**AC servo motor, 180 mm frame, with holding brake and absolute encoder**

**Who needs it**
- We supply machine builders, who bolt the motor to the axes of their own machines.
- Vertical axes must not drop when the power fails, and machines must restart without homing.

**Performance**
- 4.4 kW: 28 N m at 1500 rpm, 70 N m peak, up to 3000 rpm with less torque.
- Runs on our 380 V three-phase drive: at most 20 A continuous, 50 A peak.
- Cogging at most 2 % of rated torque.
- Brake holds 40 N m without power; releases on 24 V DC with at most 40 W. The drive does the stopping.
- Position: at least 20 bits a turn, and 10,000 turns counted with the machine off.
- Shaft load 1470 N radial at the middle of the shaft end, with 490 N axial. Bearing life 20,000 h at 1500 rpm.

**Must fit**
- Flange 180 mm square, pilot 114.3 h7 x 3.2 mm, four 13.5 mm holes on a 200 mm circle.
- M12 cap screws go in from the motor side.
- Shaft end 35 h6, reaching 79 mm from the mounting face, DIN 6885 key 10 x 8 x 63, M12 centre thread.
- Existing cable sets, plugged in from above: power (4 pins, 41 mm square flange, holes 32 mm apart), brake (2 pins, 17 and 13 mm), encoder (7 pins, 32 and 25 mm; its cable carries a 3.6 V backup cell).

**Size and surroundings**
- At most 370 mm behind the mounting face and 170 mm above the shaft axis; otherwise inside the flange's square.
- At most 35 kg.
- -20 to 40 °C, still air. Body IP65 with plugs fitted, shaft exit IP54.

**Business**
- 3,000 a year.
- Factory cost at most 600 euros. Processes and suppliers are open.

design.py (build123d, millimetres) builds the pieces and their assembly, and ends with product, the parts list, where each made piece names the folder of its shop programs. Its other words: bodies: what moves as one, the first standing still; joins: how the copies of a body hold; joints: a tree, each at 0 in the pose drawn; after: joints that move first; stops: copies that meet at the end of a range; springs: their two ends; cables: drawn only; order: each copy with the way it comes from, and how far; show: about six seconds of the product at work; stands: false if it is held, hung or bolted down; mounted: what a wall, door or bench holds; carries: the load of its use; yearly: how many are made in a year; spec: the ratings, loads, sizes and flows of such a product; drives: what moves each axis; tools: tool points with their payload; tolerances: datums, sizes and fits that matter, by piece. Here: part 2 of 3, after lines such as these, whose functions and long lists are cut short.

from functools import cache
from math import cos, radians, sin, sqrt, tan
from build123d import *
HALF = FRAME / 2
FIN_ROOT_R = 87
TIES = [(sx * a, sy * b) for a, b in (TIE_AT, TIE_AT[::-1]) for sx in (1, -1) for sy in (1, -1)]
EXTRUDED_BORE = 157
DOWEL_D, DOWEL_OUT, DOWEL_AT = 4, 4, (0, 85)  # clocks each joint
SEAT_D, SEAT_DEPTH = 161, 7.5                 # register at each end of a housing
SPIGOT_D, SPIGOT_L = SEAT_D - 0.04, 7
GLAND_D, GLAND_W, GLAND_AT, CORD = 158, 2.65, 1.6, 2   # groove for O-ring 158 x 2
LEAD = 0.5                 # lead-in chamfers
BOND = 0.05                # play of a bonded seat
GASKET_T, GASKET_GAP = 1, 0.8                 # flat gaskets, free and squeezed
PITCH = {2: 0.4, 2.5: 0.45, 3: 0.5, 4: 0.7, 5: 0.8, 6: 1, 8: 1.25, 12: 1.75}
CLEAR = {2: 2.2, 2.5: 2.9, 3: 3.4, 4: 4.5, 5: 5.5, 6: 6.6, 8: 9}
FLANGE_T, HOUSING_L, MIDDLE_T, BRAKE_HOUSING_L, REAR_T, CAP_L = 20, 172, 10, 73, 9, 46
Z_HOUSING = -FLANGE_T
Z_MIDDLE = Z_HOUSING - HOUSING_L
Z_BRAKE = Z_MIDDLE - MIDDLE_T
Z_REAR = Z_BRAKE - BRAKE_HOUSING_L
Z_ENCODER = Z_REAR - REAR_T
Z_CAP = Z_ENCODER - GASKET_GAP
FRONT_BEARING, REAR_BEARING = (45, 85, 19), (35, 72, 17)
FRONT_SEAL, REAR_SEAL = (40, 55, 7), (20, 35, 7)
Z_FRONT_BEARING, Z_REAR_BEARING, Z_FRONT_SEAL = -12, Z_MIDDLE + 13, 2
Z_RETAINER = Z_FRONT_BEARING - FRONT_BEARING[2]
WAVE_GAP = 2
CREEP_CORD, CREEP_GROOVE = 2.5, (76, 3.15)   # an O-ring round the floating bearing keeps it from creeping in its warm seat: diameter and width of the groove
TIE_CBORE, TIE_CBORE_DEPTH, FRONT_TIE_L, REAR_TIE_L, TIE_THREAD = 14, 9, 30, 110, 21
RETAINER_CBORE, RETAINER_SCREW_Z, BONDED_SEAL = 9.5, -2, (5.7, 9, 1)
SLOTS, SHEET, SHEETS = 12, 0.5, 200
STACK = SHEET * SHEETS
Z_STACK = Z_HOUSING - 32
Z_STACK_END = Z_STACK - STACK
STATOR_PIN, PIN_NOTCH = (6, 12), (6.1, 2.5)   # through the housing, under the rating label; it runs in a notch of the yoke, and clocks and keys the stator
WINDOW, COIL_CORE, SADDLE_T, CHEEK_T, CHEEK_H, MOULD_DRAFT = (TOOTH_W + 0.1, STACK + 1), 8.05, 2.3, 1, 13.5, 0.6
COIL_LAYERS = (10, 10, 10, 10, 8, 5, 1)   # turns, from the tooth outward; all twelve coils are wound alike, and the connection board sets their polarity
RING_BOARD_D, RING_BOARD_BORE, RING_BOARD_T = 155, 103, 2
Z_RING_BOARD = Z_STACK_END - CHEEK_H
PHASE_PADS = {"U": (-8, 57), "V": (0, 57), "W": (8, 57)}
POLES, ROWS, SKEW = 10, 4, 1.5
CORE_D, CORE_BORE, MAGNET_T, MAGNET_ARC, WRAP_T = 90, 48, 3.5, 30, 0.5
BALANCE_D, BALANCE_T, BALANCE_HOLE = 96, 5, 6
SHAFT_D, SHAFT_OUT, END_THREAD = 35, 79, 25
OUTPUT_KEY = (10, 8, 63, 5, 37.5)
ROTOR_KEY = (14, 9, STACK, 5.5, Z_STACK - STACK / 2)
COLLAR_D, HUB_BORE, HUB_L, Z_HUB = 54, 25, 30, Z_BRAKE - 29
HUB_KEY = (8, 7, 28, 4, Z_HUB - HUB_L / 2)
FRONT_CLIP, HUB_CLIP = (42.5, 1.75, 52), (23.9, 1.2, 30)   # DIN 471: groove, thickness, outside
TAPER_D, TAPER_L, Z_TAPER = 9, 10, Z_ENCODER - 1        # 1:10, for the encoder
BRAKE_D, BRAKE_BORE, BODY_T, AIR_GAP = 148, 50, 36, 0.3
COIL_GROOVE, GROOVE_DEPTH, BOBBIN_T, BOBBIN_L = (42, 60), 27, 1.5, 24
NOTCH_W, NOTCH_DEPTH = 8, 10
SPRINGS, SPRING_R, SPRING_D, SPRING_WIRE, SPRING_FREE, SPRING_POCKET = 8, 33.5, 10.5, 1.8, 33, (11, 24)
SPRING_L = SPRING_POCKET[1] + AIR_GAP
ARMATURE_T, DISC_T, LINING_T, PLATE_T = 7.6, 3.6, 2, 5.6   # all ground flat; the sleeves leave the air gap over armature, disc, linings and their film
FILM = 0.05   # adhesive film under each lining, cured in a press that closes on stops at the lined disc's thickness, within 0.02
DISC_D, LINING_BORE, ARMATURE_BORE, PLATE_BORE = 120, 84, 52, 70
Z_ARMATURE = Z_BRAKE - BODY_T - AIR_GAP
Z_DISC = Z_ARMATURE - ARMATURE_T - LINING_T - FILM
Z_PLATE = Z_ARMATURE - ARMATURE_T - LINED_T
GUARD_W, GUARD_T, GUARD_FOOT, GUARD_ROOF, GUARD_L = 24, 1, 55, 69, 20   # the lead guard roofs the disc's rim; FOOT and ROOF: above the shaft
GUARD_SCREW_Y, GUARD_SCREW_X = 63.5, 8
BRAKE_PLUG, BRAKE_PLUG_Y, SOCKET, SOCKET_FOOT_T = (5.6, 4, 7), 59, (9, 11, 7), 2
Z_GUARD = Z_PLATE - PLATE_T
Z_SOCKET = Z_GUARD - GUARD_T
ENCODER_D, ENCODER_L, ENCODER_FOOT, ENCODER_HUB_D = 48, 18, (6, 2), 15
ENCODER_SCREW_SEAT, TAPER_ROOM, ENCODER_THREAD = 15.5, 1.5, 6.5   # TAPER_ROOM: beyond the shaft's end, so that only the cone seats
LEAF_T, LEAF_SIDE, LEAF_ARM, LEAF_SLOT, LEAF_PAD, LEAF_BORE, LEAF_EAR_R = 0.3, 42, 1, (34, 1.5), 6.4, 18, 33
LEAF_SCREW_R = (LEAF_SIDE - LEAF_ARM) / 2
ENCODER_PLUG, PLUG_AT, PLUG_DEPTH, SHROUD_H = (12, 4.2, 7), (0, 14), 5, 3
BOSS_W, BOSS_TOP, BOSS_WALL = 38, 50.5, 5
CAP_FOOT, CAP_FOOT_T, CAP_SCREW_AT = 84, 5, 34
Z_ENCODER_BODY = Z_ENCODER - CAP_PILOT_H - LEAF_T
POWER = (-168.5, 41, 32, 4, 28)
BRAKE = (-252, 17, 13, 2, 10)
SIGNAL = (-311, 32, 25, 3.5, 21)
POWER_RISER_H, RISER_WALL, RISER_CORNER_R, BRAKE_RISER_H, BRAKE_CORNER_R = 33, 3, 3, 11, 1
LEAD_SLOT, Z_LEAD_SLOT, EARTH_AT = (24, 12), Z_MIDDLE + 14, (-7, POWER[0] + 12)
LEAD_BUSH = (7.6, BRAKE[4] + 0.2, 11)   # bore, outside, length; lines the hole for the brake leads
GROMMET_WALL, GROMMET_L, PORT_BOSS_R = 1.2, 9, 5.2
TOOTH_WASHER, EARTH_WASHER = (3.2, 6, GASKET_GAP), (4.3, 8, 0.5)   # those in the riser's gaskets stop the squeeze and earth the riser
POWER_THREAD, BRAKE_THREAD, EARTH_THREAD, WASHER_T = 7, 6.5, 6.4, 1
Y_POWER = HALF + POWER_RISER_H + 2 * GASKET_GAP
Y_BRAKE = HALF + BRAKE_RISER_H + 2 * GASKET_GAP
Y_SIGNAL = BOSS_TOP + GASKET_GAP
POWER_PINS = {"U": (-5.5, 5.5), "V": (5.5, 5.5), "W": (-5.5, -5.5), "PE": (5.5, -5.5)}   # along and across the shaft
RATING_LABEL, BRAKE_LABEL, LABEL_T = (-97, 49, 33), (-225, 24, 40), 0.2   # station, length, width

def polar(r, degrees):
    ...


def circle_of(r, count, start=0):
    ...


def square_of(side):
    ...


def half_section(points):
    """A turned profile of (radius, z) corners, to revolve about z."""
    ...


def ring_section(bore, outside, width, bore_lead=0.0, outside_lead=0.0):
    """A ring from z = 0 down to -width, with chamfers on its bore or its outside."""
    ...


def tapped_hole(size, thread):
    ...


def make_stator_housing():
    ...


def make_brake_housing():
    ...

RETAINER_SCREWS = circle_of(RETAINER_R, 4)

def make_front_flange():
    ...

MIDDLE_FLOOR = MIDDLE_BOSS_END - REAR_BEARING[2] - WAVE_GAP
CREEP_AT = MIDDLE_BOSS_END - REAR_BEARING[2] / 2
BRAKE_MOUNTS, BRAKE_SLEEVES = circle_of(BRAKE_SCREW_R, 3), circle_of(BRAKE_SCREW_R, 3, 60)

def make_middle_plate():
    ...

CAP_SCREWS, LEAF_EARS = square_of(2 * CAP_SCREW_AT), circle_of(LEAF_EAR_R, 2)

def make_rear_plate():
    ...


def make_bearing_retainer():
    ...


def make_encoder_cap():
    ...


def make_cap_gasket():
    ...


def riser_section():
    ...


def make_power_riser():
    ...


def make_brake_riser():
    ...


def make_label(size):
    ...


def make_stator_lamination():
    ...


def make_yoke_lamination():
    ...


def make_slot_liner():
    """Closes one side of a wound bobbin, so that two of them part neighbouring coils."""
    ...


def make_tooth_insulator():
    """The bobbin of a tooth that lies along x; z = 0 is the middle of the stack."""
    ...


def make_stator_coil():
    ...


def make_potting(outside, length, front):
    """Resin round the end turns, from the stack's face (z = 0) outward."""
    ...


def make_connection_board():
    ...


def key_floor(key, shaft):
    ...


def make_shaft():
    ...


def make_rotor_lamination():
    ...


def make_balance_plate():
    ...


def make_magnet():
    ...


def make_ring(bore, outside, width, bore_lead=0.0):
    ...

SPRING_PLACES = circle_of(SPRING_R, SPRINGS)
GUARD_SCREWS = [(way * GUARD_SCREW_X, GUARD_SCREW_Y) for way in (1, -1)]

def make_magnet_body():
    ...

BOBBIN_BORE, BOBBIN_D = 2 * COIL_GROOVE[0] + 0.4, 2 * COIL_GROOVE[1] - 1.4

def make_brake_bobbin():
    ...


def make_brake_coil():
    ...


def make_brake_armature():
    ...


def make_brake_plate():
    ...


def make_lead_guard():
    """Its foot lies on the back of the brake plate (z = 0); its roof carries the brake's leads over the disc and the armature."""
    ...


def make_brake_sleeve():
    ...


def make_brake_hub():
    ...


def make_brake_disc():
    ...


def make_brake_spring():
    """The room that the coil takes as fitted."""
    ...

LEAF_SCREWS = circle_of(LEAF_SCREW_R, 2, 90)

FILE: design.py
def make_encoder_body():
    """The unit's fixed part: two feet, the drum with its cover, and the socket."""
    r, foot, cover = ENCODER_D / 2, -ENCODER_FOOT[1], 8 - ENCODER_L
    hub_end = Z_TAPER - ENCODER_SCREW_SEAT - Z_ENCODER_BODY - 0.2
    with BuildPart() as body:
        revolve(half_section([(ENCODER_HUB_D / 2 + 0.1, foot), (r, foot), (r, cover), (r - LEAD, cover), (r - LEAD, 1 - ENCODER_L), (r - LEAD - 1, -ENCODER_L),
                              (4.5, -ENCODER_L), (4.5, hub_end), (ENCODER_HUB_D / 2 + 0.1, hub_end)]), Axis.Z)
        with Locations(*LEAF_SCREWS):
            Cylinder(ENCODER_FOOT[0] / 2, ENCODER_FOOT[1], align=(Align.CENTER, Align.CENTER, Align.MAX))
            add(tapped_hole(2.5, ENCODER_THREAD), mode=Mode.SUBTRACT)
        with Locations((*PLUG_AT, -ENCODER_L)):
            Box(ENCODER_PLUG[0] + 2, ENCODER_PLUG[1] + 2, SHROUD_H, align=(Align.CENTER, Align.CENTER, Align.MAX))
        with Locations(Pos(*PLUG_AT, PLUG_DEPTH - SHROUD_H - ENCODER_L) * Rot(0, 180, 0)):
            add(make_plug(ENCODER_PLUG), mode=Mode.SUBTRACT)
    return body.part


def make_encoder_hub():
    """The unit's turning part."""
    depth, hole = TAPER_L + TAPER_ROOM, CLEAR[4] / 2
    with BuildPart() as hub:   # the hole has an M5 thread by which the encoder is jacked off its taper; it is drawn plain
        revolve(half_section([(TAPER_D / 2, 0), (ENCODER_HUB_D / 2, 0), (ENCODER_HUB_D / 2, -ENCODER_SCREW_SEAT), (hole, -ENCODER_SCREW_SEAT), (hole, -depth),
                              (TAPER_D / 2 - depth / 20, -depth)]), Axis.Z)
    return hub.part


def leaf_plan():
    """A stiff square plate with a slender arm along each side. The two with the ears bend along x, the two with the encoder's feet along y; against turning, all four pull or push.

    It gives 80 N/mm sideways and 1.6 N/mm along the shaft, and holds 1,000 N m/rad; 0.03 of run-out strains it to 90 MPa.
    """
    with BuildSketch() as plan:
        RectangleRounded(LEAF_SIDE, LEAF_SIDE, 2)
        Circle(LEAF_BORE / 2, mode=Mode.SUBTRACT)
        with PolarLocations(LEAF_SIDE / 2 - LEAF_ARM - LEAF_SLOT[1] / 2, 4):
            SlotOverall(*LEAF_SLOT, rotation=90, mode=Mode.SUBTRACT)
        with Locations(*LEAF_SCREWS):
            Circle(LEAF_PAD / 2 + LEAF_SLOT[1], mode=Mode.SUBTRACT)
            Rectangle(LEAF_SLOT[0], LEAF_ARM)
            Circle(LEAF_PAD / 2)
        with PolarLocations(LEAF_SCREW_R, 2):
            Rectangle(LEAF_EAR_R - LEAF_SCREW_R, LEAF_PAD, align=(Align.MIN, Align.CENTER))
        with Locations(*LEAF_EARS):
            Circle(LEAF_PAD / 2)
        fillet([v for v in plan.vertices() if abs(min(abs(v.X), abs(v.Y)) - LEAF_PAD / 2) < 0.2 and max(abs(v.X), abs(v.Y)) < LEAF_SIDE / 2 + 0.1], 0.6)
        with Locations(*LEAF_EARS):
            Circle(CLEAR[3] / 2, mode=Mode.SUBTRACT)
        with Locations(*LEAF_SCREWS):
            Circle(CLEAR[2.5] / 2, mode=Mode.SUBTRACT)
    return plan.sketch


def make_encoder_spring():
    with BuildPart() as leaf:
        extrude(leaf_plan(), LEAF_T)
    return leaf.part


# ================================================================ bought parts

def make_cap_screw(size, length):
    """ISO 4762."""
    head, key = {2: (3.8, 1.5), 3: (5.5, 2.5), 4: (7, 3), 5: (8.5, 4), 6: (10, 5), 8: (13, 6)}[size]
    tip = min(0.12 * size, 0.6)
    with BuildPart() as screw:
        revolve(half_section([(0, size), (head / 2 - size / 10, size), (head / 2, 0.9 * size), (head / 2, 0), (size / 2, 0),
                              (size / 2, tip - length), (size / 2 - tip, -length), (0, -length)]), Axis.Z)
        with BuildSketch(Plane.XY.offset(size)):
            RegularPolygon(key / 2, 6, major_radius=False)
        extrude(amount=-0.55 * size, mode=Mode.SUBTRACT)
    return screw.part


def make_pan_screw(size, length):
    """ISO 7045."""
    head, high = {2.5: (5, 2.1), 3: (5.6, 2.4), 4: (8, 3.1)}[size]
    tip = 0.12 * size
    with BuildPart() as screw:
        revolve(half_section([(0, high), (0.29 * head, high), (head / 2, 0.45 * high), (head / 2, 0), (size / 2, 0),
                              (size / 2, tip - length), (size / 2 - tip, -length), (0, -length)]), Axis.Z)
        with BuildSketch(Plane.XY.offset(high)):
            Rectangle(size, size / 5)
            Rectangle(size / 5, size)
        extrude(amount=-0.55 * high, mode=Mode.SUBTRACT)
    return screw.part


def make_dowel(d, length):
    """ISO 2338."""
    with BuildPart() as pin:
        Cylinder(d / 2, length, align=(Align.CENTER, Align.CENTER, Align.MIN))
        chamfer(pin.edges().filter_by(GeomType.CIRCLE), 0.4)
    return pin.part


def make_key(key):
    """DIN 6885 A."""
    with BuildPart() as bar:
        with BuildSketch():
            SlotOverall(key[2], key[0])
        extrude(amount=key[1])
        chamfer(bar.edges().group_by(Axis.Z)[-1], 0.4)
    return bar.part


def make_bearing_ring(bearing, inner, balls):
    """One ring of a sealed ball bearing, from z = 0 up; the outer one includes the balls and seals."""
    bore, outside, width = bearing
    depth, pitch_r = (outside - bore) / 2, (bore + outside) / 4
    inner_land, outer_land, ball_r = bore + 0.64 * depth, outside - 0.64 * depth, 0.3 * depth
    with BuildPart() as ring:
        with Locations((0, 0, width)):
            if inner:
                add(make_ring(bore, inner_land, width, width / 18))
            else:
                add(revolve(ring_section(outer_land, outside, width, outside_lead=width / 18), Axis.Z, mode=Mode.PRIVATE))
        if inner:
            with Locations((0, 0, width / 2)):
                Torus(pitch_r, ball_r + 0.03, mode=Mode.SUBTRACT)
        else:
            with Locations(*[(x, y, width / 2) for x, y in circle_of(pitch_r, balls, 90)]):
                Sphere(ball_r)
            with Locations((0, 0, 1.4), (0, 0, width - 0.4)):
                add(make_ring(inner_land + 0.2, outer_land, 1))
    return ring.part


def make_lip_seal(seal):
    """DIN 3760, with its closed face at z = 0; the open side faces what it keeps out."""
    r, out, w = seal[0] / 2, seal[1] / 2, seal[2]
    with BuildPart() as ring:
        revolve(half_section([(r + 0.6, 0), (out - 0.5, 0), (out, -0.5), (out, 0.5 - w), (out - 0.5, -w), (out - 1.6, -w), (out - 1.6, -1.6), (r + 2.4, -1.6),
                              (r + 2, -3.5), (r + 2.8, 1 - w), (r + 0.8, 1 - w), (r - 0.1, 2 - w), (r + 0.9, -2.5)]), Axis.Z)
    return ring.part


def make_o_ring(bore, cord):
    with BuildPart() as ring:
        Torus((bore + cord) / 2, cord / 2)
    return ring.part


def make_circlip(clip):
    """DIN 471."""
    groove, thick, outside = clip
    with BuildPart() as ring:
        with BuildSketch():
            Circle(outside / 2)
            Circle(groove / 2, mode=Mode.SUBTRACT)
            Rectangle(4, outside, align=(Align.CENTER, Align.MIN), mode=Mode.SUBTRACT)
            with Locations(*[polar((outside + groove) / 4 + 0.4, 90 + way * 420 / groove) for way in (1, -1)]):
                Circle(0.8, mode=Mode.SUBTRACT)
        extrude(amount=thick)
    return ring.part


def make_wave_washer():
    """Drawn 0.2 higher than its room: it presses on the bearing's outer ring."""
    crest, strip = WAVE_GAP + 0.2, 0.7
    with BuildPart() as washer:
        with BuildSketch(Plane.XZ):
            with BuildLine():
                wave = [(18 * k, (crest - strip) * (k % 2 == 0)) for k in range(-2, 3)]
                Polyline(*wave, *[(x, z + strip) for x, z in wave[::-1]], close=True)
            make_face()
        extrude(amount=REAR_BEARING[1], both=True)
        revolve(Pos(0, 0, crest) * ring_section(63, REAR_BEARING[1] - 0.6, crest), Axis.Z, mode=Mode.INTERSECT)
    return washer.part


def make_flange_gasket(connector, hole, proud, corner):
    with BuildPart() as gasket:
        with BuildSketch():
            RectangleRounded(connector[1] + 2 * proud, connector[1] + 2 * proud, corner)
            Circle(connector[4] / 2, mode=Mode.SUBTRACT)
            with Locations(*square_of(connector[2])):
                Circle(hole / 2, mode=Mode.SUBTRACT)
        extrude(amount=GASKET_T)
    return gasket.part


def make_riser_gasket():
    with BuildPart() as gasket:
        with BuildSketch():
            RectangleRounded(POWER[1] + 2, POWER[1] + 2, RISER_CORNER_R + 1)
            add(Face(max(riser_section().face().inner_wires(), key=lambda wire: wire.length)), mode=Mode.SUBTRACT)
            with Locations(*square_of(POWER[2])):
                Circle(TOOTH_WASHER[1] / 2, mode=Mode.SUBTRACT)
        extrude(amount=GASKET_T)
    return gasket.part


def make_slot_grommet():
    with BuildPart() as grommet:
        with BuildSketch():
            SlotOverall(LEAD_SLOT[0] + 0.2, LEAD_SLOT[1] + 0.2)
            SlotOverall(LEAD_SLOT[0] - 2 * GROMMET_WALL, LEAD_SLOT[1] - 2 * GROMMET_WALL, mode=Mode.SUBTRACT)
        extrude(amount=-GROMMET_L)
    return grommet.part


def make_receptacle(connector, screw, corner, neck, barrel, thread_pitch, pins, pin_d, tail):
    """Flanged circular receptacle; neck and barrel are (diameter, top), z = 0 is the flange's underside."""
    _, square, spacing, thick, hole = connector
    r, top = barrel[0] / 2, barrel[1]
    crests = [p for k in range(int((top - neck[1] - 0.5) / thread_pitch)) for p in
              ((r - 0.5 * thread_pitch, neck[1] + k * thread_pitch), (r, neck[1] + (k + 0.4) * thread_pitch), (r, neck[1] + (k + 0.6) * thread_pitch))]
    floor, mouth = neck[1] - 1, 0.78 * r
    with BuildPart() as shell:
        with BuildSketch():
            RectangleRounded(square, square, corner)
            with Locations(*square_of(spacing)):
                Circle(CLEAR[screw] / 2, mode=Mode.SUBTRACT)
        extrude(amount=thick)
        revolve(half_section([(0, -tail), (hole / 2 - 0.3, -tail), (hole / 2 - 0.3, 0), (neck[0] / 2, 0), (neck[0] / 2, neck[1] - 0.2), *crests,
                              (r - 0.5 * thread_pitch, top), (0, top)]), Axis.Z)
        with Locations((0, 0, top)):
            Hole(mouth, top - floor)
        with Locations((-mouth, 0, (top + floor) / 2 - 0.25)):   # polarising key
            Box(r / 5, r / 6, top - floor - 0.5)
        with BuildSketch(Plane.XY.offset(-2 * tail)):   # pins, with solder cups below
            with Locations(*pins):
                Circle(pin_d / 2)
        extrude(amount=2 * tail + top - 1.5)
    return shell.part


def make_dust_cap(bore, skirt, lip, height, dish):
    with BuildPart() as cap:
        revolve(half_section([(bore / 2, -height), (skirt / 2, -height), (skirt / 2, -1.6), (lip / 2, -1.6), (lip / 2, -0.4), (lip / 2 - 0.4, 0),
                              (lip / 2 - 3, 0), (lip / 2 - 3.5, -dish), (0, -dish), (0, -2), (bore / 2, -2)]), Axis.Z)
        with BuildSketch(Plane.XY.offset(-1.6)):   # a rounded pull tab, and a point opposite
            with Locations((0, 0.5 - lip / 2)):
                Ellipse(0.11 * lip, 0.08 * lip)
            Polygon((-0.2 * lip, 0.45 * lip), (0.2 * lip, 0.45 * lip), (0, 0.56 * lip), align=None)
        extrude(amount=1.6)
    return cap.part


LUG_T, LUG_BARREL, LUG_REACH = 0.8, (4.6, 6), 11


def make_earth_lug():
    """DIN 46234, with its crimped barrel along y."""
    with BuildPart() as lug:
        with BuildSketch():
            Circle(4)
            Rectangle(4, LUG_REACH - 1, align=(Align.CENTER, Align.MIN))
            Circle(2.15, mode=Mode.SUBTRACT)
        extrude(amount=LUG_T)
        with BuildSketch(Plane.XZ.offset(-LUG_REACH)):
            with Locations((0, LUG_BARREL[0] / 2 + 0.1)):
                Circle(LUG_BARREL[0] / 2)
        extrude(amount=LUG_BARREL[1])
    return lug.part


def make_plug(size):
    """Keyed by two cut corners, with its latch on the other side; z = 0 is its tip."""
    with BuildPart() as plug:
        with BuildSketch() as section:
            Rectangle(*size[:2])
            chamfer(section.vertices().group_by(Axis.Y)[0], 1)
        extrude(amount=size[2])
        with BuildSketch(Plane.YZ):   # the latch's arm and lever are left off
            Polygon((size[1] / 2, 2), (size[1] / 2 + 0.3, 3.5), (size[1] / 2, 3.5), align=None)
        extrude(amount=1.5, both=True)
    return plug.part


def make_brake_socket():
    """z = 0 is its foot's underside."""
    with BuildPart() as socket:
        with BuildSketch():
            with Locations((0, GUARD_SCREW_Y)):
                SlotCenterToCenter(2 * GUARD_SCREW_X, 7)
            with Locations(*GUARD_SCREWS):
                Circle(CLEAR[3] / 2, mode=Mode.SUBTRACT)
        extrude(amount=SOCKET_FOOT_T)
        with Locations((0, GUARD_FOOT, 0)):
            Box(*SOCKET, align=(Align.CENTER, Align.MIN, Align.MIN))
        with Locations((0, BRAKE_PLUG_Y, SOCKET[2] - PLUG_DEPTH)):
            add(make_plug(BRAKE_PLUG), mode=Mode.SUBTRACT)
    return socket.part


# ================================================================ places

MOTOR = Location(Plane(origin=(0, 0, HALF), x_dir=(0, 1, 0), z_dir=(1, 0, 0)))


def at(z, x=0, y=0, turn=0):
    """A place at a station, facing the drive end."""
    return MOTOR * Pos(x, y, z) * Rot(0, 0, turn)


def rear(z, x=0, y=0, turn=0):
    """The same, facing the encoder end."""
    return MOTOR * Pos(x, y, z) * Rot(0, 0, turn) * Rot(180, 0, 0)


def board_place(z):
    """A board, plug or socket that faces the encoder end, with its y up."""
    return MOTOR * Pos(0, 0, z) * Rot(0, 180, 0)


def on_top(y, z, x=0, turn=0):
    """An upright place at height y above the shaft."""
    return Pos(z, x, HALF + y) * Rot(0, 0, turn)


def point(x, y, z):
    return [z, x, HALF + y]


BRAKE_PINS, SIGNAL_PINS = [(0, -2), (0, 2)], [(0, 0), *circle_of(5, 6)]
POWER_TAIL, BRAKE_TAIL, SIGNAL_TAIL = 5, 3, 4
POWER_TOP, SIGNAL_TOP, Y_LUG = 23.5, 24, HALF + EARTH_WASHER[2]
SQUEEZE = (GASKET_GAP - GASKET_T) / 2
GLAND_MIDDLE = GLAND_AT + GLAND_W / 2
Z_GROOVE_FLOOR = Z_BRAKE - BODY_T + GROOVE_DEPTH
TOOTH_ANGLES, Z_COILS = [k * 360 / SLOTS for k in range(SLOTS)], Z_STACK - STACK / 2
Z_ENCODER_PLUG, Z_BRAKE_PLUG = Z_ENCODER_BODY - ENCODER_L - SHROUD_H + PLUG_DEPTH, Z_SOCKET - SOCKET[2] + PLUG_DEPTH

if __name__ == "__main__":
    stator_sheet, yoke_sheet, rotor_sheet = make_stator_lamination(), make_yoke_lamination(), make_rotor_lamination()
    liner, insulator, coil = make_slot_liner(), make_tooth_insulator(), make_stator_coil()
    magnet, balance_plate, o_ring, spring, sleeve = make_magnet(), make_balance_plate(), make_o_ring(GLAND_D, CORD), make_brake_spring(), make_brake_sleeve()
    lining, short_dowel = make_ring(LINING_BORE, DISC_D, LINING_T), make_dowel(DOWEL_D, 10)
    brake_gasket = make_flange_gasket(BRAKE, CLEAR[2], 0, BRAKE_CORNER_R)
    m8_short, m8_long, m5, m6_short, m6_long = (make_cap_screw(*size) for size in ((8, FRONT_TIE_L), (8, REAR_TIE_L), (5, 35), (6, 35), (6, 50)))
    m4_short, m3_cap, m2 = (make_cap_screw(*size) for size in ((4, 12), (3, 45), (2, 20)))
    spring_washer, tooth_washer, bonded_seal = make_ring(3.1, 5.6, WASHER_T), make_ring(*TOOTH_WASHER), make_ring(*BONDED_SEAL)
    m3_long, m3_short, m2_5 = (make_pan_screw(*size) for size in ((3, 10), (3, 8), (2.5, 6)))
    assembly = Compound(children=[
        at(Z_HOUSING) * make_stator_housing(),  # Stator housing-1
        at(0) * make_front_flange(),  # Front flange-1
        at(Z_MIDDLE) * make_middle_plate(),  # Middle plate-1
        at(Z_BRAKE) * make_brake_housing(),  # Brake housing-1
        at(Z_REAR) * make_rear_plate(),  # Rear plate-1
        at(Z_CAP) * make_encoder_cap(),  # Encoder cap-1
        at(Z_CAP + SQUEEZE) * make_cap_gasket(),  # Cap gasket-1
        *[at(z) * o_ring for z in (Z_HOUSING - GLAND_MIDDLE, Z_MIDDLE + GLAND_MIDDLE, Z_BRAKE - GLAND_MIDDLE, Z_REAR + GLAND_MIDDLE)],  # O-ring
        *[at(z, *DOWEL_AT) * short_dowel for z in (Z_HOUSING - DOWEL_OUT, Z_REAR + DOWEL_OUT - 10)],  # Dowel
        at(Z_BRAKE - DOWEL_OUT, *DOWEL_AT) * make_dowel(DOWEL_D, MIDDLE_T + 2 * DOWEL_OUT),  # Through dowel-1
        *[at(-TIE_CBORE_DEPTH, *p) * m8_short for p in TIES],  # Flange screw
        *[rear(Z_ENCODER, *p) * m8_long for p in TIES],  # Tie screw
        *[rear(Z_CAP - CAP_FOOT_T, *p) * m4_short for p in CAP_SCREWS],  # Cap screw, thread lock

        *[at(Z_STACK - (k + 1) * SHEET) * stator_sheet for k in range(SHEETS)],  # Stator lamination
        *[at(Z_STACK - (k + 1) * SHEET) * yoke_sheet for k in range(SHEETS)],  # Yoke lamination
        on_top(HALF - 0.2 - STATOR_PIN[1], RATING_LABEL[0]) * make_dowel(*STATOR_PIN),  # Stator pin-1
        *[place(Z_COILS, turn=a) * liner for a in TOOTH_ANGLES for place in (at, rear)],  # Slot liner
        *[at(Z_COILS, turn=a) * insulator for a in TOOTH_ANGLES],  # Tooth insulator
        *[at(Z_COILS, turn=a) * coil for a in TOOTH_ANGLES],  # Stator coil
        board_place(Z_RING_BOARD) * make_connection_board(),  # Connection board-1
        at(Z_STACK) * make_potting(EXTRUDED_BORE - BOND, CHEEK_H, True),  # Front stator potting-1
        rear(Z_STACK_END) * make_potting(SEAT_D - BOND, CHEEK_H, False),  # Rear stator potting-1

        at(0) * make_shaft(),  # Shaft-1
        MOTOR * key_floor(OUTPUT_KEY, SHAFT_D) * make_key(OUTPUT_KEY),  # Output key-1
        MOTOR * key_floor(ROTOR_KEY, CORE_BORE) * make_key(ROTOR_KEY),  # Rotor key-1
        *[at(Z_STACK - (k + 1) * SHEET) * rotor_sheet for k in range(SHEETS)],  # Rotor lamination
        *[at(z) * balance_plate for z in (Z_STACK + BALANCE_T, Z_STACK_END)],  # Balance plate
        *[at(Z_STACK - 0.1 - row * STACK / ROWS, turn=k * 360 / POLES + row * SKEW) * magnet for row in range(ROWS) for k in range(POLES)],  # Rotor magnet
        at(Z_STACK) * make_ring(CORE_D + 2 * MAGNET_T, CORE_D + 2 * (MAGNET_T + WRAP_T), STACK),  # Rotor wrap-1
        at(Z_RETAINER) * make_bearing_ring(FRONT_BEARING, True, 10),  # Front bearing inner ring-1
        at(Z_RETAINER) * make_bearing_ring(FRONT_BEARING, False, 10),  # Front bearing outer ring-1
        at(Z_FRONT_BEARING) * make_circlip(FRONT_CLIP),  # Bearing circlip-1
        at(Z_RETAINER) * make_bearing_retainer(),  # Bearing retainer-1
        *[at(RETAINER_SCREW_Z, *p) * bonded_seal for p in RETAINER_SCREWS],  # Sealing washer
        *[at(RETAINER_SCREW_Z, *p) * m5 for p in RETAINER_SCREWS],  # Retainer screw, thread lock
        rear(Z_FRONT_SEAL - FRONT_SEAL[2]) * make_lip_seal(FRONT_SEAL),  # Shaft seal-1
        at(Z_REAR_BEARING - REAR_BEARING[2]) * make_bearing_ring(REAR_BEARING, True, 10),  # Rear bearing inner ring-1
        at(Z_REAR_BEARING - REAR_BEARING[2]) * make_bearing_ring(REAR_BEARING, False, 10),  # Rear bearing outer ring-1
        at(Z_MIDDLE + MIDDLE_FLOOR) * make_wave_washer(),  # Wave washer-1
        at(Z_MIDDLE + CREEP_AT) * make_o_ring(REAR_BEARING[1], CREEP_CORD),  # Bearing O-ring-1

        at(Z_BRAKE) * make_magnet_body(),  # Brake magnet body-1
        at(Z_GROOVE_FLOOR) * make_brake_bobbin(),  # Brake bobbin-1
        at(Z_GROOVE_FLOOR) * make_brake_coil(),  # Brake coil-1
        at(Z_GROOVE_FLOOR - BOBBIN_L) * make_ring(2 * COIL_GROOVE[0] + BOND, 2 * COIL_GROOVE[1] - BOND, 2),  # Brake potting-1
        *[at(Z_ARMATURE, *p) * spring for p in SPRING_PLACES],  # Brake spring
        at(Z_ARMATURE) * make_brake_armature(),  # Brake armature-1
        at(Z_DISC, turn=90) * make_brake_disc(),  # Brake disc-1
        *[at(z) * lining for z in (Z_DISC + FILM + LINING_T, Z_DISC - DISC_T - FILM)],  # Brake lining
        at(Z_PLATE) * make_brake_plate(),  # Brake plate-1
        *[at(Z_BRAKE - BODY_T, *p) * sleeve for p in BRAKE_SLEEVES],  # Brake sleeve
        *[rear(Z_PLATE - PLATE_T, *p) * m6_short for p in BRAKE_SLEEVES],  # Brake plate screw, thread lock
        *[rear(Z_BRAKE - BODY_T, *p) * m6_long for p in BRAKE_MOUNTS],  # Brake screw, thread lock
        at(Z_GUARD) * make_lead_guard(),  # Lead guard-1
        board_place(Z_SOCKET) * make_brake_socket(),  # Brake socket-1
        board_place(Z_BRAKE_PLUG) * Pos(0, BRAKE_PLUG_Y) * make_plug(BRAKE_PLUG),  # Brake plug-1
        *[rear(Z_SOCKET - SOCKET_FOOT_T, *p) * m3_short for p in GUARD_SCREWS],  # Guard screw, thread lock
        at(Z_HUB, turn=90) * make_brake_hub(),  # Brake hub-1
        MOTOR * key_floor(HUB_KEY, HUB_BORE) * make_key(HUB_KEY),  # Hub key-1
        at(Z_HUB - HUB_L - HUB_CLIP[1]) * make_circlip(HUB_CLIP),  # Hub circlip-1
        rear(Z_REAR + SPIGOT_L - REAR_SEAL[2]) * make_lip_seal(REAR_SEAL),  # Dust seal-1

        at(Z_ENCODER_BODY) * make_encoder_spring(),  # Encoder spring-1
        at(Z_ENCODER_BODY) * make_encoder_body(),  # Encoder body-1
        at(Z_TAPER) * make_encoder_hub(),  # Encoder hub-1
        rear(Z_TAPER - ENCODER_SCREW_SEAT) * m4_short,  # Encoder centre screw, thread lock-1
        board_place(Z_ENCODER_PLUG) * Pos(*PLUG_AT) * make_plug(ENCODER_PLUG),  # Encoder plug-1
        *[at(Z_ENCODER_BODY + LEAF_T, *p) * m2_5 for p in LEAF_SCREWS],  # Encoder screw, thread lock
        *[rear(Z_ENCODER_BODY, *p) * m3_short for p in LEAF_EARS],  # Encoder mount screw, thread lock

        on_top(HALF - LEAD, Z_LEAD_SLOT, turn=90) * make_slot_grommet(),  # Slot grommet-1
        on_top(Y_LUG, EARTH_AT[1], EARTH_AT[0]) * make_ring(*EARTH_WASHER),  # Earth washer-1
        on_top(Y_LUG, EARTH_AT[1], EARTH_AT[0]) * make_earth_lug(),  # Earth lug-1
        *[on_top(y, POWER[0] + a, b) * tooth_washer for y in (HALF + GASKET_GAP, Y_POWER) for a, b in square_of(POWER[2])],  # Toothed washer
        on_top(Y_LUG + LUG_T, EARTH_AT[1], EARTH_AT[0]) * make_pan_screw(4, 6),  # Earth screw-1
        on_top(HALF + SQUEEZE, POWER[0]) * make_riser_gasket(),  # Riser gasket-1
        on_top(HALF + GASKET_GAP, POWER[0]) * make_power_riser(),  # Power riser-1
        on_top(Y_POWER - GASKET_GAP + SQUEEZE, POWER[0]) * make_flange_gasket(POWER, TOOTH_WASHER[1], 0.5, RISER_CORNER_R),  # Power gasket-1

        on_top(Y_POWER, POWER[0]) * make_receptacle(POWER, 3, RISER_CORNER_R, (33, 9), (38, POWER_TOP), 1.5, POWER_PINS.values(), 4, POWER_TAIL),  # Power receptacle-1
        *[on_top(Y_POWER + POWER[3] + WASHER_T, POWER[0] + a, b) * spring_washer for a, b in square_of(POWER[2])],  # Spring washer
        *[on_top(Y_POWER + POWER[3] + WASHER_T, POWER[0] + a, b) * m3_cap for a, b in square_of(POWER[2])],  # Riser screw
        on_top(Y_POWER + POWER_TOP + 2, POWER[0], turn=10) * make_dust_cap(37.9, 41, 42.5, 16.5, 0.1),  # Power dust cap-1
        *[on_top(y + SQUEEZE, BRAKE[0]) * brake_gasket for y in (HALF, Y_BRAKE - GASKET_GAP)],  # Brake gasket
        on_top(HALF - LEAD, BRAKE[0]) * make_ring(*LEAD_BUSH),  # Lead bush-1
        on_top(HALF + GASKET_GAP, BRAKE[0]) * make_brake_riser(),  # Brake riser-1
        on_top(Y_BRAKE, BRAKE[0]) * make_receptacle(BRAKE, 2, BRAKE_CORNER_R, (12, 2.6), (13, 8.6), 0.75, BRAKE_PINS, 1.5, BRAKE_TAIL),  # Brake receptacle-1
        *[on_top(Y_BRAKE + BRAKE[3], BRAKE[0] + a, b) * m2 for a, b in square_of(BRAKE[2])],  # Brake receptacle screw, thread lock
        on_top(BOSS_TOP + SQUEEZE, SIGNAL[0]) * make_flange_gasket(SIGNAL, CLEAR[3], 0, 2),  # Encoder gasket-1
        on_top(Y_SIGNAL, SIGNAL[0]) * make_receptacle(SIGNAL, 3, 2, (25, 8), (28, SIGNAL_TOP), 1.5, SIGNAL_PINS, 1.5, SIGNAL_TAIL),  # Encoder receptacle-1
        *[on_top(Y_SIGNAL + SIGNAL[3], SIGNAL[0] + a, b) * m3_long for a, b in square_of(SIGNAL[2])],  # Encoder receptacle screw, thread lock
        on_top(Y_SIGNAL + SIGNAL_TOP + 2, SIGNAL[0], turn=20) * make_dust_cap(27.9, 31, 34.5, 18, 0.8),  # Encoder dust cap-1
        on_top(HALF, RATING_LABEL[0]) * make_label(RATING_LABEL),  # Rating label-1
        on_top(HALF, BRAKE_LABEL[0]) * make_label(BRAKE_LABEL),  # Brake label-1
    ])


# ================================================================ product

def copies(name, count, first=1):
    return [f"{name}-{k}" for k in range(first, first + count)]


def put(what, way, travel):
    return {"put": [what] if isinstance(what, str) else what, "from": way, "travel": travel}


def in_place(what, how):
    return {"put": [what], "in_place": how}


def made(folder, material, finish, **more):
    return {"folder": folder, "material": material, "finish": finish, **more}


def bought(name, material=None, finish=None, **more):
    return {"bought": name, **({"material": material} if material else {}), **({"finish": finish} if finish else {}), **more}


def fit(d, z, size):
    """A turned seat of diameter d at z in its piece."""
    return {"at": [d / 2, 0, z], "size": size}


def length(r, z, within=0.05):
    """A turned face at z in its piece, measured from the first datum."""
    return {"at": [r, 0, z], "place": within}


def lead(d, colour, *way):
    """A wire on the frame through (place, direction) pairs."""
    return {"d": d, "finish": colour + " plastic", "through": [["frame", place, direction] for place, direction in way]}


def heading(x, y, z=0):
    return [z, x, y]


def power_cup(pin):
    along, across = POWER_PINS[pin]
    return point(across, Y_POWER - 2 * POWER_TAIL, POWER[0] + along), UP


def phase_lead(pin, colour, side, depth):
    """Lies in a loop behind the connection board, so that the receptacle lifts clear for soldering."""
    x, y, z = -PHASE_PADS[pin][0], PHASE_PADS[pin][1], Z_PHASE_PADS - depth
    slot_x, slot_z = 0.75 * x, max(z, Z_LEAD_SLOT - 1.5)
    on_ring = lambda r, degrees: (side * polar(r, degrees)[0], polar(r, degrees)[1])
    loop = [(point(*on_ring(r, degrees), z), heading(*on_ring(1, degrees + turn))) for r, degrees, turn in ((53.5, 55, -90), (63, 45.5, 0), (74.5, 55, 90))]
    return lead(3.2, colour, (point(x, y, Z_PHASE_PADS), AFT), (point(x + side * (depth - 0.5), y - 3.5, z), heading(*on_ring(1, -20))), *loop,
                (point(slot_x + side * 10.5, 69.5, z), heading(-side, 0)), (point(slot_x, 80, slot_z), UP), (point(slot_x, HALF - 3, slot_z), UP), power_cup(pin))


def earth_lead():
    """Curls round the phase leads in the riser, which leaves slack for soldering."""
    r, y = 14.5, Y_LUG + LUG_BARREL[0] / 2
    return lead(3.2, "#8fb81e", (point(EARTH_AT[0] + LUG_REACH, y, EARTH_AT[1]), heading(1, 0)), (point(r, y + 2, POWER[0] + 1), heading(0, 0.1, -1)),
                (point(0, y + 3, POWER[0] - r), heading(-1, 0.1)), (point(-12, y + 7, POWER[0] - 3), heading(0.1, 0.5, 1)), power_cup("PE"))


def coil_lead(x, colour):
    """From the brake coil, out through its notch, over the guard's roof and down into the socket."""
    bend, y, z = 4.5, GUARD_ROOF + GUARD_T + 1, Z_SOCKET - SOCKET[2] / 2 - 0.5
    return lead(1.5, colour, (point(x, BOBBIN_D / 2, Z_BRAKE_LEADS), UP), (point(x, y - bend, Z_BRAKE_LEADS), UP), (point(x, y, Z_BRAKE_LEADS - bend), AFT),
                (point(x, y, z + bend), AFT), (point(x, y - bend, z), DOWN), (point(x, GUARD_FOOT + SOCKET[1], z), DOWN))


def brake_lead(x, colour):
    """Comes soldered to the receptacle; its plug goes down through the bush onto the guard, and the only slack is the loop behind the brake plate."""
    bend, y, z, end = 5, GUARD_ROOF + GUARD_T + 4, BRAKE[0], Z_BRAKE_PLUG - BRAKE_PLUG[2]
    return lead(1.5, colour, (point(x / 2, BRAKE_PLUG_Y, end), AFT), (point(x / 2, BRAKE_PLUG_Y + bend, end - bend), UP), (point(x / 2, BRAKE_PLUG_Y + 2 * bend + 1, end - 2), heading(0, 0.7, 1)),
                (point(x, y, z - bend), FORE), (point(x, y + bend, z), UP), (point(x, Y_BRAKE - 2 * BRAKE_TAIL, z), UP))


def wound_bobbin(k):
    """Wound on a spindle in close layers, then closed with a liner on each side."""
    across = [heading(*polar(1, TOOTH_ANGLES[k] + turn)) for turn in (90, -90)]
    return {"group": f"coil {k + 1}", "steps": [{"put": [INSULATORS[k]]}, in_place(COILS[k], "wound"), *[put(liner, way, 10) for liner, way in zip(LINERS[2 * k:], across)]]}


def stack(name, sheets):
    return {"group": name, "steps": [{"put": sheets[:1]}, *[put(sheet, AFT, 5) for sheet in sheets[1:]]]}


def signal_lead(k, pin, colour):
    """Folded in the cap, long enough to reach the plug with the cap lifted off."""
    x, bend, turn_y = (k - 3) * 1.25, 4, -20
    down, up = Z_PLUG_TOP - bend, Z_PLUG_TOP - 3 * bend
    return lead(0.9, colour, (point(x, PLUG_AT[1], Z_PLUG_TOP), AFT), (point(x, PLUG_AT[1] - bend, down), DOWN), (point(x, turn_y, down), DOWN),
                (point(x, turn_y - bend, down - bend), AFT), (point(x, turn_y, up), UP), (point(x, PLUG_AT[1], up), UP),
                (point(pin[1], Y_SIGNAL - 2 * SIGNAL_TAIL, SIGNAL[0] + pin[0]), UP))


FORE, AFT, UP, DOWN = [1, 0, 0], [-1, 0, 0], [0, 0, 1], [0, 0, -1]
BLACK, STEEL, DARK_STEEL = "#1b1b1d paint", "steel", "blackened steel"
STATOR_SHEETS, YOKE_SHEETS, ROTOR_SHEETS = (copies(f"{name} lamination", SHEETS) for name in ("Stator", "Yoke", "Rotor"))
LINERS, INSULATORS, COILS, MAGNETS = copies("Slot liner", 2 * SLOTS), copies("Tooth insulator", SLOTS), copies("Stator coil", SLOTS), copies("Rotor magnet", POLES * ROWS)
LININGS, BRAKE_SPRINGS = copies("Brake lining", 2), copies("Brake spring", SPRINGS)
ENCODER = "optical absolute encoder, 48 across, 1:10 taper 9: 23 bits a turn, 16 bits of turns, RS-485, 5 V 0.15 A, 65 uA from the 3.6 V backup cell"
SIGNAL_COLOURS = ("brown", "white", "red", "black", "purple", "blue", "grey")   # cell and its return, 5 V and its return, data pair, shield
Z_PHASE_PADS, JOINT_R = Z_RING_BOARD - RING_BOARD_T, (SEAT_D / 2 + FIN_ROOT_R) / 2
Z_BRAKE_LEADS, Z_PLUG_TOP = Z_BRAKE - BODY_T + NOTCH_DEPTH - 2, Z_ENCODER_PLUG - ENCODER_PLUG[2]

product = {
    "name": "AC servo motor 180 frame 4.4 kW with brake and absolute encoder",
    "yearly": 3000,
    "pieces": {
        "Stator housing": made("stator_housing", "aluminium 6063-T6", BLACK),
        "Brake housing": made("brake_housing", "aluminium 6063-T6", BLACK),
        "Front flange": made("front_flange", "aluminium 6061-T6", BLACK),
        "Middle plate": made("middle_plate", "aluminium 6061-T6", BLACK),
        "Rear plate": made("rear_plate", "aluminium 6061-T6", BLACK),
        "Encoder cap": made("encoder_cap", "aluminium A380", BLACK),
        "Cap gasket": made("cap_gasket", "rubber NBR", "black rubber"),
        "Power riser": made("power_riser", "aluminium 6063-T6", BLACK),
        "Brake riser": made("brake_riser", "aluminium 6063-T6", BLACK),
        "Bearing retainer": made("bearing_retainer", "structural steel S355", "zinc steel"),
        "Stator lamination": made("stator_lamination", "electrical steel M400-50A", STEEL),
        "Yoke lamination": made("yoke_lamination", "electrical steel M400-50A", STEEL),
        "Tooth insulator": made("tooth_insulator", "PBT-GF30 V0", "#e8e0c8 plastic"),
        "Connection board": made("connection_board", "FR4", "green"),
        "Shaft": made("shaft", "steel C45", STEEL),
        "Rotor lamination": made("rotor_lamination", "electrical steel M400-50A", STEEL),
        "Balance plate": made("balance_plate", "stainless steel 304", "stainless steel"),
        "Brake magnet body": made("magnet_body", "mild steel S235", "zinc steel"),
        "Brake bobbin": made("brake_bobbin", "PBT-GF30 V0", "#e8e0c8 plastic"),
        "Brake spring": made("brake_spring", "spring steel", DARK_STEEL),
        "Brake armature": made("brake_armature", "mild steel S235", DARK_STEEL),
        "Brake disc": made("brake_disc", "steel C45", DARK_STEEL),
        "Brake plate": made("brake_plate", "mild steel S235", DARK_STEEL),
        "Brake sleeve": made("brake_sleeve", "stainless steel 303", "stainless steel"),
        "Brake hub": made("brake_hub", "steel C45", DARK_STEEL),
        "Lead guard": made("lead_guard", "aluminium 5052-H32", "aluminium"),
        "Encoder spring": made("encoder_spring", "stainless spring steel 301", "stainless steel", flexible=True),   # a torque arm, flat as fitted; it gives with the shaft's run-out and growth
        "Encoder body": bought(ENCODER, "aluminium", "aluminium", grams=62,
                               threads=[{"male": False, "d": 2.5, "pitch": PITCH[2.5], "from": [*p, 0], "to": [*p, -ENCODER_THREAD]} for p in LEAF_SCREWS]),
        "Encoder hub": bought(ENCODER, "brass", "brass", grams=18),
        "Rating label": bought("self-adhesive polyester label 49 x 33", "PET", "#c4c6c8 plastic", grams=0.4),
        "Brake label": bought("self-adhesive polyester label 24 x 40", "PET", "#c4c8d6 plastic", grams=0.3),
        "Slot liner": bought("self-adhesive aramid slot paper 0.25, class F", "paper", "#efe6c6 plastic", grams=0.7, flexible=True),
        "Stator coil": bought(f"enamelled copper winding wire 1.4, class F, {sum(COIL_LAYERS)} turns", "copper", "copper", grams=196),   # 112 V at 1000 rpm, 1.85 N m an ampere
        "Front stator potting": bought("filled epoxy potting resin, class F", "epoxy resin", "#e9e6dc plastic", grams=170),
        "Rear stator potting": bought("filled epoxy potting resin, class F, rear fill", "epoxy resin", "#e9e6dc plastic", grams=190),
        "Rotor magnet": bought("arc magnet NdFeB N38SH, nickel plated, 25 x 24 x 3.5", "NdFeB", "nickel", grams=16),
        "Rotor wrap": bought("glass banding tape with resin, 0.5 thick", "glass tape", "#b9a96a plastic", grams=28),
        "Brake coil": bought("enamelled copper winding wire 0.56, 0.61 over its enamel, 780 turns: brake coil 24 V 33 W, 50 N m", "copper", "copper", grams=563),
        "Brake potting": bought("epoxy potting resin, black", "epoxy resin", "black plastic", grams=18),
        "Brake lining": bought("moulded friction lining 120 x 84 x 2, static friction 0.35 or more, ground within 0.02", "friction compound", "#6b5636 plastic", grams=22),
        "Front bearing inner ring": bought("ball bearing 6209-2RS C3, 45 x 85 x 19", STEEL, STEEL, grams=130),
        "Front bearing outer ring": bought("ball bearing 6209-2RS C3, 45 x 85 x 19", STEEL, STEEL, grams=290),
        "Rear bearing inner ring": bought("ball bearing 6207-2RS C3, 35 x 72 x 17", STEEL, STEEL, grams=90),
        "Rear bearing outer ring": bought("ball bearing 6207-2RS C3, 35 x 72 x 17", STEEL, STEEL, grams=200),
        "Wave washer": bought("wave spring washer for a 72 mm bearing, 4 high when free, 250 N at 2", "spring steel", DARK_STEEL, grams=5, flexible=True),
        "Shaft seal": bought("lip seal DIN 3760 40 x 55 x 7", "rubber NBR", "black rubber", grams=13),
        "Dust seal": bought("lip seal DIN 3760 20 x 35 x 7", "rubber NBR", "black rubber", grams=7),
        "O-ring": bought("ORING 158x2", "rubber NBR"),
        "Bearing O-ring": bought(f"ORING {REAR_BEARING[1]}x{CREEP_CORD}", "rubber FKM"),
        "Output key": bought("parallel key DIN 6885 A 10 x 8 x 63", STEEL, STEEL, grams=38),
        "Rotor key": bought("parallel key DIN 6885 A 14 x 9 x 100", STEEL, STEEL, grams=96),
        "Hub key": bought("parallel key DIN 6885 A 8 x 7 x 28", STEEL, STEEL, grams=11),
        "Bearing circlip": bought("circlip DIN 471 45 x 1.75", "spring steel", DARK_STEEL, grams=8, flexible=True),
        "Hub circlip": bought("circlip DIN 471 25 x 1.2", "spring steel", DARK_STEEL, grams=2, flexible=True),
        "Encoder plug": bought("keyed latching plug JST GH, 7 poles", "PA6", "white plastic", grams=0.4),
        "Brake plug": bought("keyed latching plug, 2 poles, 3 A", "PA6", "white plastic", grams=0.2),
        "Brake socket": bought("keyed socket with screw flanges, 2 poles, 3 A", "PA6", "white plastic", grams=1),
        "Power receptacle": bought("flanged circular receptacle, 4 pins, 500 V 50 A", "aluminium", BLACK, grams=70),
        "Brake receptacle": bought("flanged circular receptacle, 2 pins, 125 V 5 A", "brass", "nickel", grams=11),
        "Encoder receptacle": bought("flanged circular receptacle, 7 pins, 250 V 5 A", "aluminium", BLACK, grams=32),
        "Power dust cap": bought("push-on dust cap 38", "LDPE", "#2a2a2c plastic", grams=6),
        "Encoder dust cap": bought("push-on dust cap 28", "LDPE", "#2a2a2c plastic", grams=4),
        "Riser gasket": bought("flat connector gasket 43 square, open", "rubber NBR", "black rubber", grams=1),
        "Power gasket": bought("flat connector gasket 42 square", "rubber NBR", "black rubber", grams=1.3),
        "Brake gasket": bought("flat connector gasket 17 square", "rubber NBR", "black rubber", grams=0.3),
        "Encoder gasket": bought("flat connector gasket 32 square", "rubber NBR", "black rubber", grams=0.8),
        "Lead bush": bought("cable bush for a 10 mm hole, 11 long", "rubber NBR", "black rubber", grams=0.5),
        "Slot grommet": bought("oval cable bush for a 24 x 12 slot, 9 long", "rubber NBR", "black rubber", grams=0.9),
        "Sealing washer": bought("bonded sealing washer M5, 5.7 x 9 x 1", STEEL, "zinc steel", grams=0.3),
        "Toothed washer": bought("serrated lock washer DIN 6798 A 3.2", "spring steel", "zinc steel", grams=0.1),   # the lock washers are drawn as plain rings
        "Earth washer": bought("serrated lock washer DIN 6798 A 4.3", "spring steel", "zinc steel", grams=0.1),
        "Earth lug": bought("ring terminal DIN 46234 M4, 2.5 mm2", "copper", "tin", grams=1),
        "Dowel": bought("ISO2338 4x10"),
        "Through dowel": bought("ISO2338 4x18"),
        "Stator pin": bought("ISO2338 {}x{}".format(*STATOR_PIN)),
        "Flange screw": bought(f"ISO4762 M8x{FRONT_TIE_L}", finish=DARK_STEEL),
        "Tie screw": bought(f"ISO4762 M8x{REAR_TIE_L}", finish=DARK_STEEL),
        "Retainer screw, thread lock": bought("ISO4762 M5x35", finish=DARK_STEEL),
        "Brake screw, thread lock": bought("ISO4762 M6x50", finish=DARK_STEEL),
        "Brake plate screw, thread lock": bought("ISO4762 M6x35", finish=DARK_STEEL),
        "Cap screw, thread lock": bought("ISO4762 M4x12", finish=DARK_STEEL),
        "Encoder centre screw, thread lock": bought("ISO4762 M4x12", finish=DARK_STEEL),
        "Riser screw": bought("ISO4762 M3x45", finish=DARK_STEEL),
        "Spring washer": bought("spring lock washer DIN 7980, 3 mm", "spring steel", DARK_STEEL, grams=0.1),
        "Brake receptacle screw, thread lock": bought("ISO4762 M2x20", finish=DARK_STEEL),
        "Encoder receptacle screw, thread lock": bought("ISO7045 M3x10"),   # the lock also seals the through holes
        "Guard screw, thread lock": bought("ISO7045 M3x8"),
        "Encoder mount screw, thread lock": bought("ISO7045 M3x8"),
        "Encoder screw, thread lock": bought("ISO7045 M2.5x6"),
        "Earth screw": bought("ISO7045 M4x6"),
    },
    "bodies": {
        "frame": ["Stator housing-1"],
        "rotor": ["Shaft-1", "Output key-1", "Rotor key-1", *ROTOR_SHEETS, *copies("Balance plate", 2), *MAGNETS, "Rotor wrap-1",
                  "Front bearing inner ring-1", "Rear bearing inner ring-1", "Bearing circlip-1", "Brake hub-1", "Hub key-1", "Hub circlip-1",
                  "Encoder hub-1", "Encoder centre screw, thread lock-1",
                  "Brake disc-1", *LININGS],   # the disc also floats along its spline, by half of the air gap
        "armature": ["Brake armature-1"],
    },
    "joins": [
        *[[a, b, "glue"] for sheets in (STATOR_SHEETS, YOKE_SHEETS, ROTOR_SHEETS) for a, b in zip(sheets, sheets[1:])],   # bonding varnish
        *[[star, yoke, "press"] for star, yoke in zip(STATOR_SHEETS, YOKE_SHEETS)],
        *[[sheet, "Stator housing-1", "press"] for sheet in YOKE_SHEETS],   # the heated housing is shrunk on
        *[[sheet, "Shaft-1", "press"] for sheet in ROTOR_SHEETS],
        *[[liner, INSULATORS[k // 2], "glue"] for k, liner in enumerate(LINERS)],
        *[[piece, "Front stator potting-1", "glue"] for piece in (*INSULATORS, STATOR_SHEETS[0], YOKE_SHEETS[0], "Stator housing-1")],
        *[[piece, "Rear stator potting-1", "glue"] for piece in (*INSULATORS, STATOR_SHEETS[-1], YOKE_SHEETS[-1], "Connection board-1", "Stator housing-1")],
        *[[piece, "Connection board-1", "solder"] for piece in COILS],
        *[[piece, ROTOR_SHEETS[(2 * (k // POLES) + 1) * SHEETS // (2 * ROWS)], "glue"] for k, piece in enumerate(MAGNETS)],   # each is glued to all fifty sheets under it
        *[[piece, "Rotor wrap-1", "glue"] for piece in MAGNETS],
        ["Balance plate-1", ROTOR_SHEETS[0], "glue"], ["Balance plate-2", ROTOR_SHEETS[-1], "glue"],
        *[[piece, "Shaft-1", "press"] for piece in (*copies("Balance plate", 2), "Front bearing inner ring-1", "Rear bearing inner ring-1", "Brake hub-1")],
        *[[key, "Shaft-1", "press"] for key in ("Output key-1", "Rotor key-1", "Hub key-1")],   # tight in P9 keyways, drawn line to line
        ["Shaft seal-1", "Front flange-1", "press"], ["Dust seal-1", "Rear plate-1", "press"],   # their rubber jackets are 0.3 over the size drawn
        ["Lead bush-1", "Brake housing-1", "press"], ["Slot grommet-1", "Stator housing-1", "press"],
        ["Dowel-1", "Front flange-1", "press"], ["Dowel-2", "Rear plate-1", "press"], ["Through dowel-1", "Middle plate-1", "press"],
        ["Stator pin-1", "Stator housing-1", "press"],   # m6 pins in reamed holes, drawn line to line
        ["Brake potting-1", "Brake magnet body-1", "glue"], ["Brake potting-1", "Brake bobbin-1", "glue"], ["Brake coil-1", "Brake bobbin-1", "linked"],
        *[[piece, "Brake disc-1", "glue"] for piece in LININGS],
        ["Encoder plug-1", "Encoder body-1", "snap"], ["Brake plug-1", "Brake socket-1", "snap"],
        ["Power dust cap-1", "Power receptacle-1", "press"], ["Encoder dust cap-1", "Encoder receptacle-1", "press"],   # pushed over the threads by hand
        ["Rating label-1", "Stator housing-1", "glue"], ["Brake label-1", "Brake housing-1", "glue"],
    ],
    "joints": [
        {"name": "shaft", "type": "hinge", "on": "frame", "moves": "rotor", "at": point(0, 0, 0), "axis": FORE, "after": {"brake": AIR_GAP}},
        # the brake coil pulls the armature in, and the springs push it back
        {"name": "brake", "type": "slide", "on": "frame", "moves": "armature", "at": point(0, 0, Z_ARMATURE), "axis": FORE, "range": [0, AIR_GAP]},
    ],
    "stops": [{"joint": "brake", "at": 0, "between": ["Brake armature-1", "Brake lining-1"]},
              {"joint": "brake", "at": AIR_GAP, "between": ["Brake armature-1", "Brake magnet body-1"]}],
    "springs": [{"copy": name, "from": ["frame", point(*p, Z_ARMATURE + SPRING_L)], "to": ["armature", point(*p, Z_ARMATURE)]} for name, p in zip(BRAKE_SPRINGS, SPRING_PLACES)],
    "drives": [{"joint": "shaft", "by": ["Stator coil-1", "Rotor magnet-1"], "rated": 28, "peak": 70, "speed": 1500 * 6, "brake": True}],
    "tools": [{"on": "Shaft-1", "at": point(0, 0, SHAFT_OUT / 2), "payload_kg": 150}],
    # Supply rails; the drive with its fuses and overload trip, the brake relay with its suppressor, the stop circuit and the backup cell on the encoder's cable belong to the machine:
    #   380 V three-phase from the drive, 16.5 A rated and 43 A peak: power receptacle, leads U, V, W (2.5 mm2), connection board, twelve coils in star
    #   protective earth: power receptacle, green-yellow lead (2.5 mm2), earth lug on the stator housing; bare joint faces and toothed washers pass it on
    #   24 V, 1.36 A (1.6 A at -20 C) from the brake relay: brake receptacle, two leads (0.5 mm2), brake plug and socket, two leads, brake coil; without it the springs hold the shaft
    #   5 V, 0.15 A from the drive, 3.6 V backup cell, RS-485 pair and shield: encoder receptacle, seven wires, encoder plug, encoder; it counts turns on the cell
    "cables": [
        phase_lead("U", "red", 1, 10.5), phase_lead("V", "white", 1, 14), phase_lead("W", "blue", -1, 10.5), earth_lead(),
        *[way(x, colour) for (_, x), colour in zip(BRAKE_PINS, ("red", "black")) for way in (coil_lead, brake_lead)],
        *[signal_lead(k, pin, colour) for k, (pin, colour) in enumerate(zip(sorted(SIGNAL_PINS, key=lambda p: (round(p[1]), p[0])), SIGNAL_COLOURS))],
    ],
    "order": [
        stack("star", STATOR_SHEETS), stack("yoke", YOKE_SHEETS), *[wound_bobbin(k) for k in range(SLOTS)],
        {"group": "stator", "steps": [
            {"put": ["@star"]}, *[put(f"@coil {k + 1}", heading(*polar(1, a)), 25) for k, a in enumerate(TOOTH_ANGLES)],
            put("@yoke", FORE, STACK + 20), put("Connection board-1", AFT, 10)]},
        {"put": ["Stator housing-1"]}, put("Stator pin-1", UP, 15), put("@stator", AFT, 160),
        in_place("Front stator potting-1", "poured"), in_place("Rear stator potting-1", "poured"),
        stack("rotor stack", ROTOR_SHEETS),
        {"group": "flange", "steps": [{"put": ["Front flange-1"]}, put("Dowel-1", AFT, 15), in_place("O-ring-1", "opened")]},
        {"group": "rotor", "steps": [
            {"put": ["Shaft-1"]}, put("Balance plate-1", AFT, 255), put("Rotor key-1", UP, 15), put("@rotor stack", AFT, 250), put("Balance plate-2", AFT, 150),
            *[put(piece, [0, *polar(1, k % POLES * 360 / POLES + k // POLES * SKEW)], 10) for k, piece in enumerate(MAGNETS)], in_place("Rotor wrap-1", "wound"),
            # The shaft stands on its bare collar for the rear bearing and the brake hub, and on the hub for the front bearing: no force passes through balls
            put(["Rear bearing inner ring-1", "Rear bearing outer ring-1"], AFT, 120), put("Hub key-1", UP, 15), put("Brake hub-1", AFT, 70), put("Hub circlip-1", AFT, 40),
            put("Bearing retainer-1", FORE, 125), put(["Front bearing inner ring-1", "Front bearing outer ring-1"], FORE, 115), put("Bearing circlip-1", FORE, 95),
            put("@flange", FORE, 115),
            put(copies("Sealing washer", 4), FORE, 15), put(copies("Retainer screw, thread lock", 4), FORE, 45)]},
        put("@rotor", FORE, 305), put(copies("Flange screw", 8), FORE, 45),
        put("Slot grommet-1", UP, 15), put("Earth washer-1", UP, 10), put("Earth lug-1", UP, 10), put("Earth screw-1", UP, 20),
        put("Riser gasket-1", UP, 15), put(copies("Toothed washer", 4), UP, 10), put("Power riser-1", UP, 15),
        put("Power gasket-1", UP, 10), put(copies("Toothed washer", 4, 5), UP, 10), put("Power receptacle-1", UP, 15),
        put(copies("Spring washer", 4), UP, 25), put(copies("Riser screw", 4), UP, 70),
        {"group": "middle", "steps": [{"put": ["Middle plate-1"]}, put("Through dowel-1", FORE, 20), in_place("O-ring-2", "opened"), in_place("O-ring-3", "opened"),
                                      put("Wave washer-1", FORE, 25), in_place("Bearing O-ring-1", "opened")]},
        put("@middle", AFT, 120),
        {"group": "brake coil", "steps": [{"put": ["Brake bobbin-1"]}, in_place("Brake coil-1", "wound")]},
        {"group": "friction disc", "steps": [{"put": ["Brake disc-1"]}, put(LININGS[0], FORE, 10), put(LININGS[1], AFT, 10)]},
        {"group": "magnet", "steps": [{"put": ["Brake magnet body-1"]}, put("@brake coil", AFT, 35), in_place("Brake potting-1", "poured")]},
        # The brake is built up on the motor: the disc is still free when it goes on the hub, and is on its teeth before the plate's screws draw the springs down
        put("@magnet", AFT, 100), put(copies("Brake screw, thread lock", 3), AFT, 80), put(BRAKE_SPRINGS, AFT, 35), put(copies("Brake sleeve", 3), AFT, 20),
        put("Brake armature-1", AFT, 60), put("@friction disc", AFT, 55), put("Brake plate-1", AFT, 45), put(copies("Brake plate screw, thread lock", 3), AFT, 40),
        put("Lead guard-1", AFT, 25), put("Brake socket-1", AFT, 10), put(copies("Guard screw, thread lock", 2), AFT, 15),
        put("Brake housing-1", AFT, 100), put("Lead bush-1", UP, 15),
        put("Brake gasket-1", UP, 10), put("Brake riser-1", UP, 10), put("Brake gasket-2", UP, 10), put("Brake receptacle-1", UP, 12),
        put(copies("Brake receptacle screw, thread lock", 4), UP, 30), put("Brake plug-1", AFT, 15),
        {"group": "rear", "steps": [{"put": ["Rear plate-1"]}, put("Dowel-2", FORE, 15), put("Dust seal-1", FORE, 15), in_place("O-ring-4", "opened")]},
        put("@rear", AFT, 35), put(copies("Tie screw", 8), AFT, 115),
        {"group": "encoder", "steps": [{"put": ["Encoder body-1", "Encoder hub-1"]}, put("Encoder spring-1", FORE, 10), put(copies("Encoder screw, thread lock", 2), FORE, 10)]},
        put("@encoder", AFT, 20), put("Encoder centre screw, thread lock-1", AFT, 30), put(copies("Encoder mount screw, thread lock", 2), AFT, 35),
        {"group": "cap", "steps": [
            {"put": ["Encoder cap-1"]}, put("Encoder gasket-1", UP, 10), put("Encoder receptacle-1", UP, 15), put(copies("Encoder receptacle screw, thread lock", 4), UP, 35)]},
        put("Cap gasket-1", AFT, 35), put("Encoder plug-1", AFT, 10), put("@cap", AFT, 35), put(copies("Cap screw, thread lock", 4), AFT, 60),
        put("Shaft seal-1", FORE, 90), put("Output key-1", UP, 15),
        put(["Rating label-1", "Brake label-1"], UP, 10), put(["Power dust cap-1", "Encoder dust cap-1"], UP, 40),
    ],
    "show": [{"move": {"brake": AIR_GAP}, "seconds": 0.4}, {"move": {"shaft": 90}, "seconds": 0.8}, {"move": {"shaft": -90}, "seconds": 1},
             {"move": {"shaft": 1080}, "seconds": 3.4}, {"move": {"brake": 0}, "seconds": 0.4}],
    "carries": [{"on": ["Shaft-1"], "newtons": 1470}, {"on": ["Shaft-1"], "newtons": 490, "way": AFT}],
